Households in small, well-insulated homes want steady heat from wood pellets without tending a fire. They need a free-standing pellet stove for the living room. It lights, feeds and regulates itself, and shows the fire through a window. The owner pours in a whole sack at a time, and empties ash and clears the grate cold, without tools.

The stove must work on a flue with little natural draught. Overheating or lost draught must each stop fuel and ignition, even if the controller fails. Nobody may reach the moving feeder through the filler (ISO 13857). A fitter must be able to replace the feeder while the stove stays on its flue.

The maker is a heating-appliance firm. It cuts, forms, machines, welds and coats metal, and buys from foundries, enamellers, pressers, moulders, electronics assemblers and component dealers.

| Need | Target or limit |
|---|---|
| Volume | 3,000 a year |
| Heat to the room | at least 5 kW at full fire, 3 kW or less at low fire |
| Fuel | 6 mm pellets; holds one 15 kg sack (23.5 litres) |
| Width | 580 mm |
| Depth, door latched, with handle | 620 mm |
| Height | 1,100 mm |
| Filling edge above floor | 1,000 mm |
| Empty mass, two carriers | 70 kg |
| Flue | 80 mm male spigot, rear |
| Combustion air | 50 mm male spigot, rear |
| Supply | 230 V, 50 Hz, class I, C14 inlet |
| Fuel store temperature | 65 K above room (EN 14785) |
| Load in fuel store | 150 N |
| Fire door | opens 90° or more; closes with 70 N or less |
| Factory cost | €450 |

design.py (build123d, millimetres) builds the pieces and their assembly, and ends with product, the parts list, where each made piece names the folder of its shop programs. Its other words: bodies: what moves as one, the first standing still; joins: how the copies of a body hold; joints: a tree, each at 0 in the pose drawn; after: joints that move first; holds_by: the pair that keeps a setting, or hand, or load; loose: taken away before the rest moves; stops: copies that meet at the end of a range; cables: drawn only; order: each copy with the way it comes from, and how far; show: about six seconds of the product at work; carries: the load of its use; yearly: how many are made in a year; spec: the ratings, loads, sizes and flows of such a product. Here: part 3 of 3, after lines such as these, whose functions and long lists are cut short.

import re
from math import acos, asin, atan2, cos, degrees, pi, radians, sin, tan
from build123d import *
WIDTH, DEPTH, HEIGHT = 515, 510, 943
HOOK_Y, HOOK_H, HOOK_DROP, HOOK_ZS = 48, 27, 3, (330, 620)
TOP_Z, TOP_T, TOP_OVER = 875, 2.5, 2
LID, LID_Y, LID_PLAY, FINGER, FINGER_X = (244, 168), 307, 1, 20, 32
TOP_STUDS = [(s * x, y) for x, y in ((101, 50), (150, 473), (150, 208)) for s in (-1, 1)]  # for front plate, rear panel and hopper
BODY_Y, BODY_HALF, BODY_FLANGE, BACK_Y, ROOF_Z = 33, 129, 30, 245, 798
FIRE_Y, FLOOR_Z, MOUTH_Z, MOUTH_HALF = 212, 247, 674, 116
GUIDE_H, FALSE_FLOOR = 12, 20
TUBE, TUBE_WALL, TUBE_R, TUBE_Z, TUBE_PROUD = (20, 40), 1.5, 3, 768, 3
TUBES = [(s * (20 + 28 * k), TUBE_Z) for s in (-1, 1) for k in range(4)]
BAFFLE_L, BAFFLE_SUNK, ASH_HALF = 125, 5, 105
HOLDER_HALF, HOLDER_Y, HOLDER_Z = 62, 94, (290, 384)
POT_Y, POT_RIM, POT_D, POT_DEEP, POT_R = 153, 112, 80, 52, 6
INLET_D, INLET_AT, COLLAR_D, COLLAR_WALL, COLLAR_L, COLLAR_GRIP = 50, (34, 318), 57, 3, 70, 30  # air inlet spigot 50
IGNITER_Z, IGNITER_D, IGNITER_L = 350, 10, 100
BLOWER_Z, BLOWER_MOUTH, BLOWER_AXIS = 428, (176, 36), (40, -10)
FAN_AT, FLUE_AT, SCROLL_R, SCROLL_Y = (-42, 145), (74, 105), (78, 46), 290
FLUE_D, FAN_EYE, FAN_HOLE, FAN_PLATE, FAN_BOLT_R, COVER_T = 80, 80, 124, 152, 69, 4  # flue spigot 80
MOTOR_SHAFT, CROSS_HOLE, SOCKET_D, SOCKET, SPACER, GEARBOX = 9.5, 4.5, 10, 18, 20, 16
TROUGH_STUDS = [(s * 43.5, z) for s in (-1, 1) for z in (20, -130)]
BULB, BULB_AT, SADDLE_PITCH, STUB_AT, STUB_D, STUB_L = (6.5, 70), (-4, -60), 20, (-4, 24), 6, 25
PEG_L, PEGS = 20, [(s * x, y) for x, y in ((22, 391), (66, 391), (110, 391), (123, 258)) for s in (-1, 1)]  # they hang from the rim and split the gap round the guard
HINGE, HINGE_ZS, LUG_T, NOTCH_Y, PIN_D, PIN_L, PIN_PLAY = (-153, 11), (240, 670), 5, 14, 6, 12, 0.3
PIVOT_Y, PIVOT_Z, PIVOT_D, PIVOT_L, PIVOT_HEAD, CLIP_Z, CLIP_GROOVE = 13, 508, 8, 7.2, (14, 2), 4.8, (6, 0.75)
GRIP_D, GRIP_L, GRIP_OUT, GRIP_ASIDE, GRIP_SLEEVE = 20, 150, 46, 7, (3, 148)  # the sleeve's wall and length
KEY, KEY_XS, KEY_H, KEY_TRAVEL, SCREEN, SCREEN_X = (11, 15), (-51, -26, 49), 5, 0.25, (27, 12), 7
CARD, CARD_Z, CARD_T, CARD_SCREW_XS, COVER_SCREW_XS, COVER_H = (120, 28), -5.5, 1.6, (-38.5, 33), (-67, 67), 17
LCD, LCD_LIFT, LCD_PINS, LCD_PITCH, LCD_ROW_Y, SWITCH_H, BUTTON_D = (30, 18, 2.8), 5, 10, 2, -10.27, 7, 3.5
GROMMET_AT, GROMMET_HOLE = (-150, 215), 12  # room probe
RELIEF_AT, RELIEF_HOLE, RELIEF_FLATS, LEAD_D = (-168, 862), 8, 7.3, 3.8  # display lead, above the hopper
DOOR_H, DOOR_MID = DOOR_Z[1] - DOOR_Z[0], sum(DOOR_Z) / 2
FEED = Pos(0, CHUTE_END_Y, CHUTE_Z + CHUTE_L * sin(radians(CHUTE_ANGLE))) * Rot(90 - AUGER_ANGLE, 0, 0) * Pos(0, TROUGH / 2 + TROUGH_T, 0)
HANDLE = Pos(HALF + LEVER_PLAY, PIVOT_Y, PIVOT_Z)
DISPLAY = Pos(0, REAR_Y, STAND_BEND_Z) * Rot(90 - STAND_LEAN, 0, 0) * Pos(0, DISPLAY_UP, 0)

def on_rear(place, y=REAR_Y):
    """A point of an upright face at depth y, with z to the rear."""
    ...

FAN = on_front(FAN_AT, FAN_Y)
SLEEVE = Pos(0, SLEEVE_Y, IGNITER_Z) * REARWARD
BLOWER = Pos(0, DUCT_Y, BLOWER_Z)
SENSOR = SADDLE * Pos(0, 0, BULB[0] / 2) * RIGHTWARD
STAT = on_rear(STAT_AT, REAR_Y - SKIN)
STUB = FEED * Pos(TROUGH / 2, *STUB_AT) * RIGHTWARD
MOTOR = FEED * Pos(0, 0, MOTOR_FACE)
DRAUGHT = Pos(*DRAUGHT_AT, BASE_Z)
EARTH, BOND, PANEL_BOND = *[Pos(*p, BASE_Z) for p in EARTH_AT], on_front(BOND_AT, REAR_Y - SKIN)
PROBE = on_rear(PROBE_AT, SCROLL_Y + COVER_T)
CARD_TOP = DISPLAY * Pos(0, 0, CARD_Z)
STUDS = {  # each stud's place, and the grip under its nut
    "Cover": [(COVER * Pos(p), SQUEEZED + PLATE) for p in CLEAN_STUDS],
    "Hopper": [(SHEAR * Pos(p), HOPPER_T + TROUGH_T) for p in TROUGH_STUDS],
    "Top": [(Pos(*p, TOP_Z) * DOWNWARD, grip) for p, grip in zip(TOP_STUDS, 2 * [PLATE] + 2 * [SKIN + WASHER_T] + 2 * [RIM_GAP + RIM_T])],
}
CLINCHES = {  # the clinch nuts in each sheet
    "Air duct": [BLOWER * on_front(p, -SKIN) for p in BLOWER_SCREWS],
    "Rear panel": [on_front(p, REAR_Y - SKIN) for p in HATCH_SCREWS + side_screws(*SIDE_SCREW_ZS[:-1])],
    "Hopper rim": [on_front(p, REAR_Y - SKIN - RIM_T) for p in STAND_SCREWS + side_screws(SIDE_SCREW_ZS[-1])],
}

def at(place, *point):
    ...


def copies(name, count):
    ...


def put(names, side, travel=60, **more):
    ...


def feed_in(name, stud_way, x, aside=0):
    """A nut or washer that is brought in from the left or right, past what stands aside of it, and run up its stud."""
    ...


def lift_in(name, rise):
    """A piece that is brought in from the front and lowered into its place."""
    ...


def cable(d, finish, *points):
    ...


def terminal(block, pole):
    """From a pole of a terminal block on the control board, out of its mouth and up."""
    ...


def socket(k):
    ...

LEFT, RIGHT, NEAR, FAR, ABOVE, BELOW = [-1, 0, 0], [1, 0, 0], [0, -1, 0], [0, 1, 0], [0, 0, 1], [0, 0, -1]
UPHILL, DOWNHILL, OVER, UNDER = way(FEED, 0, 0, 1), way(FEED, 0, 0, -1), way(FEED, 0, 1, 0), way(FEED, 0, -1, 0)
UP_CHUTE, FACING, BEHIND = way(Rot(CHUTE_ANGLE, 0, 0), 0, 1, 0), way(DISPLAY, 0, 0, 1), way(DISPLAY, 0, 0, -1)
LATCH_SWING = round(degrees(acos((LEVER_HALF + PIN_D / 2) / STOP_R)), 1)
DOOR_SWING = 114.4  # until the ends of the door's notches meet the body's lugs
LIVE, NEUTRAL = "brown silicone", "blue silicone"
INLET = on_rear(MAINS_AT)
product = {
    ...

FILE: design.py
    "bodies": {
        "frame": ["Base-1"],
        "door": ["Door skin-1", "Door frame-1", "Glass-1", "Door rope-1", "Latch block-1", "Stop pin-1", "Pivot stud-1", "Pivot clip-1",
                 *copies("Door lug", 2), *copies("Rope channel long", 2), *copies("Rope channel short", 2), *copies("Glass tape", 2), *copies("Glass retainer", 4), *copies("Glass screw", 8)],
        "handle": ["Lever-1", "Grip-1", "Grip sleeve-1"],
        "lid": ["Lid-1", "Lid pan-1"],
        "auger": ["Auger shaft-1", "Flight-1", "Auger screw-1", "Auger nut-1", "Motor shaft-1"],
        "impeller": ["Impeller-1"],
        "fan wheel": ["Fan wheel-1"],
        **{f"key {k}": [f"Key-{k}", f"Switch button-{k}"] for k in (1, 2, 3)},
    },

    "joins": [
        # MIG seal welds on the body and feed, TIG on thin sheet, stud welds
        *[[f"{a}-1", f"{b}-1", "weld"] for a, b in [
            ("Shell", "Base"), ("Partition", "Shell"), ("Front plate", "Shell"), ("Front plate", "Base"), ("Front plate", "Partition"), ("Roof", "Shell"), ("Roof", "Front plate"), ("Air lip", "Front plate"),
            ("Holder trough", "Partition"), ("Holder top", "Holder trough"), ("Holder top", "Partition"), ("Inlet collar", "Shell"), ("Inlet collar", "Partition"), ("Igniter sleeve", "Shell"), ("Igniter sleeve", "Partition"),
            ("Chute", "Shell"), ("Chute", "Partition"), ("Air duct", "Shell"), ("Scroll", "Shell"), ("Scroll cover", "Scroll"), ("Flue spigot", "Scroll cover"),
            ("False floor", "Shell"), ("Pot pin", "Holder top"), ("Air hood", "Roof"), ("Air hood", "Air duct"),
            ("Trough", "Chute"), ("Hose stub", "Trough"), ("Head plate", "Trough"), ("Foot flange", "Trough"), ("Flight", "Auger shaft"), ("Hopper side left", "Hopper"), ("Hopper side right", "Hopper"), ("Hopper rim", "Hopper"),
            ("Door frame", "Door skin"), ("Latch block", "Door skin"), ("Stop pin", "Latch block"), ("Pivot stud", "Latch block"), ("Grip", "Lever"), ("Lid pan", "Lid")]],
        ["Side rib-1", "Side panel left-1", "weld"], ["Side rib-2", "Side panel right-1", "weld"],
        ["Hopper rim-1", "Hopper side left-1", "weld"], ["Hopper rim-1", "Hopper side right-1", "weld"],
        *[[tube_copy, plate, "weld"] for tube_copy in copies("Exchanger tube", 8) for plate in ("Shell-1", "Front plate-1")],

        *[[f"{a}-{k}", b.format(k), "weld"] for k in (1, 2) for a, b in (("Hinge pin", "Body lug-{}"), ("Body lug", "Front plate-1"), ("Door lug", "Door skin-1"), ("Door lug", "Door frame-1"), ("Panel pin", "Front plate-1"))],
        *[[f"{a}-{k}", b, "weld"] for k in (1, 2) for a, b in (("Rope channel long", "Door frame-1"), ("Rope channel short", "Door frame-1"), ("Guard bracket", "Hopper rim-1"), ("Hopper shield", "Air duct-1"))],  # spot welds
        *[[copy, f"{plate}-1", "weld"] for name, plate in (("Cover", "Front plate"), ("Hopper", "Shear plate"), ("Top", "Top plate")) for copy in copies(f"{name} stud", len(STUDS[name]))],
        *[[copy, f"{plate}-1", "press"] for name, plate in zip(("Duct", "Rear", "Rim"), CLINCHES) for copy in copies(f"{name} nut", len(CLINCHES[plate]))],
        *[[copy, "Base-1", "crimp"] for copy in copies("Rivet nut", 4)],
        *[[copy, "Base-1", "press"] for copy in copies("Standoff", 4)],
        *[[copy, "Hopper rim-1", "weld"] for copy in copies("Rim peg", len(PEGS))],
        ["Bush-1", "Head plate-1", "press"], ["Bush-2", "Bearing plate-1", "press"], ["Room probe-1", "Grommet-1", "press"], ["Grip sleeve-1", "Grip-1", "press"],
        *[["Door rope-1", f"Rope channel {kind}-{k}", "glue"] for kind in ("long", "short") for k in (1, 2)], ["Hood mat-1", "Air hood-1", "glue"],  # stove cement
        ["Thermostat bulb-1", "Bulb clip-1", "clamp"],
        ["Glass tape-1", "Door frame-1", "glue"], ["Glass tape-2", "Glass-1", "glue"], ["Lid seal-1", "Hopper rim-1", "glue"], ["Display foil-1", "Bezel-1", "glue"],  # self-adhesive
        ["Hopper-1", "Trough-1", "glue"],  # heat-resistant silicone that only seals, while the nuts hold
        ["Burn pot-1", "Holder top-1", "rests"], ["Baffle-1", "Liner-1", "rests"], ["Ash pan-1", "Partition-1", "rests"], ["Ash cup-1", "Holder trough-1", "rests"],
        *[[copy, "Rear panel-1", "snap"] for copy in ("Mains inlet-1", "Strain relief-1", "Grommet-1")],
        *[[copy, "Display board-1", "solder"] for copy in ("LCD-1", *copies("Key switch", 3))],
        *[[f"Key-{k}", f"Switch button-{k}", "press"] for k in (1, 2, 3)],
    ],
    "joints": [
        {"name": "door", "type": "hinge", "on": "frame", "moves": "door", "at": [*HINGE, DOOR_MID], "axis": BELOW, "range": [0, DOOR_SWING], "after": {"latch": LATCH_SWING}},
        # the grip's weight shuts the latch, and the rope's thrust holds it shut by friction
        {"name": "latch", "type": "hinge", "on": "door", "moves": "handle", "at": at(HANDLE), "axis": LEFT, "range": [0, LATCH_SWING], "holds_by": "hand"},
        {"name": "lid", "type": "slide", "on": "frame", "moves": "lid", "at": [0, LID_Y, TOP_Z], "axis": ABOVE, "range": [0, 120], "loose": True},  # lies on its seal, and is lifted right off
        {"name": "auger", "type": "hinge", "on": "frame", "moves": "auger", "at": at(FEED), "axis": DOWNHILL},
        {"name": "flue fan", "type": "hinge", "on": "frame", "moves": "impeller", "at": at(FAN), "axis": FAR},
        {"name": "room fan", "type": "hinge", "on": "frame", "moves": "fan wheel", "at": at(BLOWER, 0, *BLOWER_AXIS), "axis": RIGHT},
        *[{"name": f"key {k + 1}", "type": "slide", "on": "frame", "moves": f"key {k + 1}", "at": at(CARD_TOP, x, 0, SWITCH_H), "axis": BEHIND, "range": [0, KEY_TRAVEL]} for k, x in enumerate(KEY_XS)],
    ],
    "stops": [
        {"joint": "door", "at": 0, "between": ["Door rope-1", "Front plate-1"]},
        {"joint": "door", "at": DOOR_SWING, "between": ["Door skin-1", "Body lug-1"]},
        {"joint": "latch", "at": 0, "between": ["Lever-1", "Stop pin-1"]},
        {"joint": "latch", "at": LATCH_SWING, "between": ["Lever-1", "Stop pin-1"]},
    ],
    "cables": [  # the loom is tied to the rear panel's slots and the inlet tube; its ties, plugs and sleeved receptacles aren't drawn
        cable(2.5, "green-yellow silicone", at(INLET, 0, -11.5, -31), at(INLET, 0, -14, -42), [-85, 450, 75], at(EARTH, 30, 0, 4), at(EARTH, 16, 0, 2.15)),
        cable(2.5, "green-yellow silicone", at(BOND, 16, 0, 2.15), at(BOND, 30, 0, 4), [0, 440, 80], at(PANEL_BOND, 30, 0, 5), at(PANEL_BOND, 16, 0, 2.15)),
        *[cable(2.5, colour, at(INLET, x, 17.5, -31), at(INLET, x, 17.5, -50), *terminal(0, pole)[::-1]) for pole, x, colour in ((0, 4, LIVE), (1, -4, NEUTRAL))],
        # pressure switch and thermostat lie in the live wire to auger and igniter, and the controller reads it behind them
        cable(2, LIVE, *terminal(1, 0), [-120, 420, 190], [60, 420, 200], at(DRAUGHT, -10, 6, 90), at(DRAUGHT, -10, 6, 36)),
        cable(2, LIVE, at(DRAUGHT, -10, -6, 36), at(DRAUGHT, -10, -6, 130), at(STAT, -8, -60, -18), at(STAT, -8, -28, -18)),
        cable(2, LIVE, at(STAT, 8, -28, -18), at(STAT, 8, -50, -18), [70, 428, 206], [-120, 412, 198], *terminal(1, 1)[::-1]),
        cable(1.5, "copper capillary tube", at(SENSOR, 0, 0, BULB[1] / 2 - 1), at(SENSOR, 0, 0, BULB[1] / 2 + 12), [75, 395, 430], at(STAT, 0, 60, -25), at(STAT, 0, 19, -13)),
        *[cable(2, colour, *terminal(2, pole), [-150, 380 - 4 * pole, 280], [-40, 335, 352 - 4 * pole], at(SLEEVE, 0, 4 * pole - 2, IGNITER_L + 25), at(SLEEVE, 0, 4 * pole - 2, IGNITER_L + 12)) for pole, colour in enumerate((LIVE, NEUTRAL))],
        *[cable(2, colour, *terminal(3, pole), [-150, 395 + 6 * pole, 290], *[at(MOTOR, x, 12 * pole - 6, -GEARBOX - 16) for x in (-60, -34)]) for pole, colour in enumerate((LIVE, NEUTRAL))],
        *[cable(2, colour, *terminal(4, pole), [-120, 395 + 6 * pole, 140], at(FAN, 12 * pole - 6, 0, -105), at(FAN, 12 * pole - 6, 0, -85)) for pole, colour in enumerate((LIVE, NEUTRAL))],
        *[cable(2, colour, *terminal(5, pole), [-130, 335 + 4 * pole, 250], [120, 330 + 4 * pole, 260], at(BLOWER, 155, BLOWER_AXIS[0] + 12 * pole - 6, -30), at(BLOWER, 131, BLOWER_AXIS[0] + 12 * pole - 6, BLOWER_AXIS[1])) for pole, colour in enumerate((LIVE, NEUTRAL))],
        cable(LEAD_D, "grey plastic, four cores", *socket(0), [-110, 425, 200], [-150, 440, 400], [-212, 435, 560], [-215, 435, 820], [-209, 440, 860], [-178, 458, 862],
              *[at(on_rear(RELIEF_AT), 0, 0, z) for z in (-14, -7, 5, 10)], [-145, 501, 860], [-30, 499, 858], [0, 494, 872],
              *[at(DISPLAY, 0, y, z) for y, z in ((-23, -3.6), (-17.5, -3.6), (-16, -6.5), (-13, -10), (-5, -10.5))], at(CARD_TOP, 0, 0, -CARD_T)),
        cable(3, "white silicone, two cores", *socket(1), [-100, 390, 200], [58, 360, 190], at(PROBE, 0, 0, 30), at(PROBE, 0, 0, 13)),
        cable(3, "black plastic, two cores", *socket(2), [-125, 400, 190], at(on_rear(GROMMET_AT), 0, 0, -30), at(on_rear(GROMMET_AT), 0, 0, -9)),
        cable(8, "red silicone hose", at(DRAUGHT, 14, 0, 34), at(DRAUGHT, 14, 0, 120), [165, 305, 520], [110, 298, 620], at(STUB, 0, 0, 45), at(STUB, 0, 0, STUB_L - 12)),  # it rises first, so that dust falls back
    ],
    "order": [  # each weldment is painted before anything is screwed to it, and the loom goes in before the side panels
        put("Base", ABOVE), put(copies("Standoff", 4), BELOW), put("Shell", ABOVE), put("False floor", NEAR, 220), put("Partition", NEAR, 200),
        put("Inlet collar", FAR), put("Igniter sleeve", FAR), put("Chute", UP_CHUTE, 120), put("Holder trough", NEAR, 200),
        {"group": "seat", "steps": [put("Holder top", ABOVE), put("Pot pin", ABOVE)]}, put("@seat", NEAR, 200),
        put(copies("Exchanger tube", 8), NEAR, 240), put("Front plate", NEAR), put("Roof", ABOVE), put("Air lip", NEAR), put("Panel pin-1", LEFT), put("Panel pin-2", RIGHT), put(copies("Cover stud", 4), NEAR),
        put(copies("Body lug", 2), NEAR), put(copies("Hinge pin", 2), ABOVE, 20),
        put("Scroll", FAR), put("Scroll cover", FAR), put("Flue spigot", FAR), put("Air hood", FAR, 240),
        {"group": "duct", "steps": [put("Air duct", FAR), put(copies("Duct nut", 4), NEAR), put("Hopper shield-1", LEFT), put("Hopper shield-2", RIGHT)]}, put("@duct", UP_CHUTE, 120),
        {"group": "trough", "steps": [put("Trough", OVER), put("Hose stub", RIGHT), put("Head plate", UPHILL), put("Foot flange", DOWNHILL)]}, put("@trough", OVER),
        put(copies("Rivet nut", 4), BELOW), put(copies("Foot", 4), BELOW), put("Hood mat", FAR, 240), put("Catch pin", RIGHT), put("Catch nut", LEFT, 15),
        put("Cleaning gasket", NEAR), put("Cleaning cover", NEAR), put(copies("Cover nut", 4), NEAR),
        put("Fan gasket", FAR), put(["Flue fan", "Impeller"], FAR), put(copies("Flue fan screw, thread lock", 3), FAR), put("Flue probe", FAR),
        put("Igniter", FAR, 105), put("Igniter screw", RIGHT),
        put(["Room fan", "Fan wheel"], RIGHT, 240), put(copies("Room fan screw", 4), FAR),
        put("Bush-1", DOWNHILL, 20),
        {"group": "auger", "steps": [
            put("Auger shaft", UPHILL), put("Flight", UPHILL, 220),
            {"group": "bearing", "steps": [put("Bearing plate", UPHILL), put("Bush-2", UPHILL)]}, put("@bearing", DOWNHILL),
            put(copies("Spacer", 4), DOWNHILL), put(["Gear motor", "Motor shaft"], DOWNHILL), put(copies("Motor screw, thread lock", 4), DOWNHILL),
            put("Auger screw", RIGHT), put("Auger nut", LEFT), put("Feed gasket", UPHILL, 240)]},
        put("@auger", DOWNHILL, 225), put(copies("Bearing screw, thread lock", 4), DOWNHILL), put("Inlet tube", FAR), put("Inlet screw", RIGHT),
        put("Thermostat bulb", RIGHT), put("Bulb clip", RIGHT), put(copies("Thermostat screw", 2), RIGHT), put("Board shield", ABOVE, 100), put(copies("Shield screw", 2), ABOVE),
        put("Control board", LEFT, 120), put(copies("Board screw", 4), ABOVE, 15), put("Pressure switch", ABOVE), put(copies("Switch screw", 2), ABOVE),
        put(copies("Earth screw", 2), BELOW), put(copies("Earth terminal", 2), ABOVE), put(copies("Earth nut", 2), ABOVE),
        {"group": "hopper", "steps": [
            put("Hopper", ABOVE), put("Hopper side left", LEFT), put("Hopper side right", RIGHT),
            {"group": "rim", "steps": [put("Hopper rim", ABOVE), put(copies("Rim nut", 4), NEAR, 20), put(copies("Guard bracket", 2), BELOW), put(copies("Rim peg", len(PEGS)), BELOW)]}, put("@rim", ABOVE), put("Lid seal", ABOVE)]},
        put("@hopper", OVER, 100),
        {"group": "shear", "steps": [put("Shear plate", OVER), put(copies("Hopper stud", 4), UNDER)]}, {"put": ["@shear"], "path": [[14 * v for v in OVER], [112 * v for v in UPHILL], [0, 0, 360]]},
        *[feed_in(f"Hopper nut-{k + 1}", UNDER, x) for k, (x, z) in enumerate(TROUGH_STUDS)], put("Guard", ABOVE), put(copies("Guard screw", 2), ABOVE),
        lift_in("Liner-1", GUIDE_H + 1), put(copies("Liner screw", 2), NEAR), lift_in("Baffle-1", BAFFLE_SUNK + 1), put("Ash pan", NEAR, 200), lift_in("Ash cup-1", HOLDER_Z[1] - HOLDER_Z[0]), lift_in("Burn pot-1", POT_DEEP + 15),
        lift_in("Lower panel-1", HOOK_DROP + 0.5), put(copies("Lower panel screw", 2), NEAR),
        {"group": "door", "steps": [
            put("Door skin", NEAR), put(copies("Door lug", 2), FAR), put("Latch block", LEFT), put("Stop pin", RIGHT), put("Pivot stud", LEFT),
            {"group": "door frame", "steps": [put("Door frame", FAR), put(copies("Rope channel long", 2) + copies("Rope channel short", 2), FAR)]}, put("@door frame", FAR),
            put("Glass tape-1", FAR), put("Glass", FAR), put("Glass tape-2", FAR), put(copies("Glass retainer", 4), FAR), put(copies("Glass screw", 8), FAR), put("Door rope", FAR)]},
        lift_in("@door", 10),
        {"group": "handle", "steps": [put("Lever", ABOVE), put("Grip", BELOW), put("Grip sleeve", BELOW, 160)]}, put("@handle", RIGHT), put("Pivot clip", NEAR),
        put("Upper panel", NEAR, 80), put(copies("Panel screw", 2), LEFT), put(copies("Panel screw", 4)[2:], RIGHT),
        {"group": "rear", "steps": [put("Rear panel", FAR), put(copies("Rear nut", 8), NEAR), put("Mains inlet", FAR), put("Grommet", NEAR), put("Room probe", FAR), put("Strain relief", FAR),
                                    put("Earth screw-3", FAR), put("Earth terminal-3", NEAR), put("Earth nut-3", NEAR)]},
        put("@rear", FAR), put(copies("Rear screw", 2), FAR), put("Safety thermostat", NEAR, 30), put("Thermostat nut", FAR), put("Reset cap", FAR), put("Hatch", FAR), put(copies("Hatch screw", 4), FAR),
        put(copies("Rim washer", 2), ABOVE),
        {"group": "top", "steps": [put("Top plate", ABOVE), put(copies("Top stud", 6), BELOW)]}, put("@top", ABOVE),
        *[feed_in(f"Top washer-{k + 1}", BELOW, x, -20) for k, (x, y) in enumerate(TOP_STUDS[2:4])],
        *[feed_in(f"Top nut-{k + 1}", BELOW, x, 25 if y < FIRE_Y / 2 else -20) for k, (x, y) in enumerate(TOP_STUDS)],
        {"group": "left side", "steps": [put("Side panel left", LEFT), put("Side rib-1", BELOW)]}, {"put": ["@left side"], "path": [[0, 0, HOOK_DROP + 0.5], [-80, 0, 0]]},
        {"group": "right side", "steps": [put("Side panel right", RIGHT), put("Side rib-2", BELOW)]}, {"put": ["@right side"], "path": [[0, 0, HOOK_DROP + 0.5], [80, 0, 0]]},
        put(copies("Side screw", 6), FAR),
        {"group": "display", "steps": [
            {"group": "card", "steps": [put("Display board", BEHIND), put(copies("Key switch", 3) + copies("Switch button", 3), FACING), put("LCD", FACING), put(copies("Key", 3), FACING)]}, put("@card", BEHIND),
            put("Bezel", FACING), put("Display foil", FACING), put(copies("Display board screw", 2), BEHIND), put("Display stand", BEHIND), put("Display cover", BEHIND), put(copies("Display screw", 2), BEHIND)]},
        put("@display", FAR), put(copies("Stand screw", 2), FAR),
        {"group": "lid", "steps": [put("Lid", ABOVE), put("Lid pan", BELOW)]}, put("@lid", ABOVE),
    ],
    "show": [
        {"move": {"lid": 100}, "seconds": 0.7}, {"move": {"lid": 0}, "seconds": 0.7},
        {"move": {"latch": LATCH_SWING}, "seconds": 0.4}, {"move": {"door": 100}, "seconds": 1}, {"move": {"door": 0}, "seconds": 1}, {"move": {"latch": 0}, "seconds": 0.4},
        {"move": {"key 3": KEY_TRAVEL}, "seconds": 0.2}, {"move": {"key 3": 0}, "seconds": 0.2},
        {"move": {"auger": 360, "flue fan": 2160, "room fan": 2160}, "seconds": 2, "steady": True},
    ],
    "carries": [{"on": ["Hopper-1"], "newtons": 150}],
    "spec": {
        "size": [WIDTH, DEPTH + GRIP_OUT + GRIP_D / 2 + GRIP_SLEEVE[0] - PIVOT_Y, HEIGHT], "volts": 230, "watts": 320,
        "grams": 61900,
        "loads": [{"joint": "auger", "newton_metres": 15}],  # the motor stalls on a jammed pellet
        "hot": {"Igniter-1": 700, "Burn pot-1": 600},
        "flows": [
            {"of": "air", "in": [INLET_AT[0], DEPTH - INLET_D, INLET_AT[1]], "out": [FLUE_AT[0], DEPTH - FLUE_D, FLUE_AT[1]], "bore": 4},
            {"of": "air", "in": at(BLOWER, 0, -10, 0), "out": [TUBES[0][0], BODY_Y, TUBE_Z], "bore": 15},
        ],
    },
}
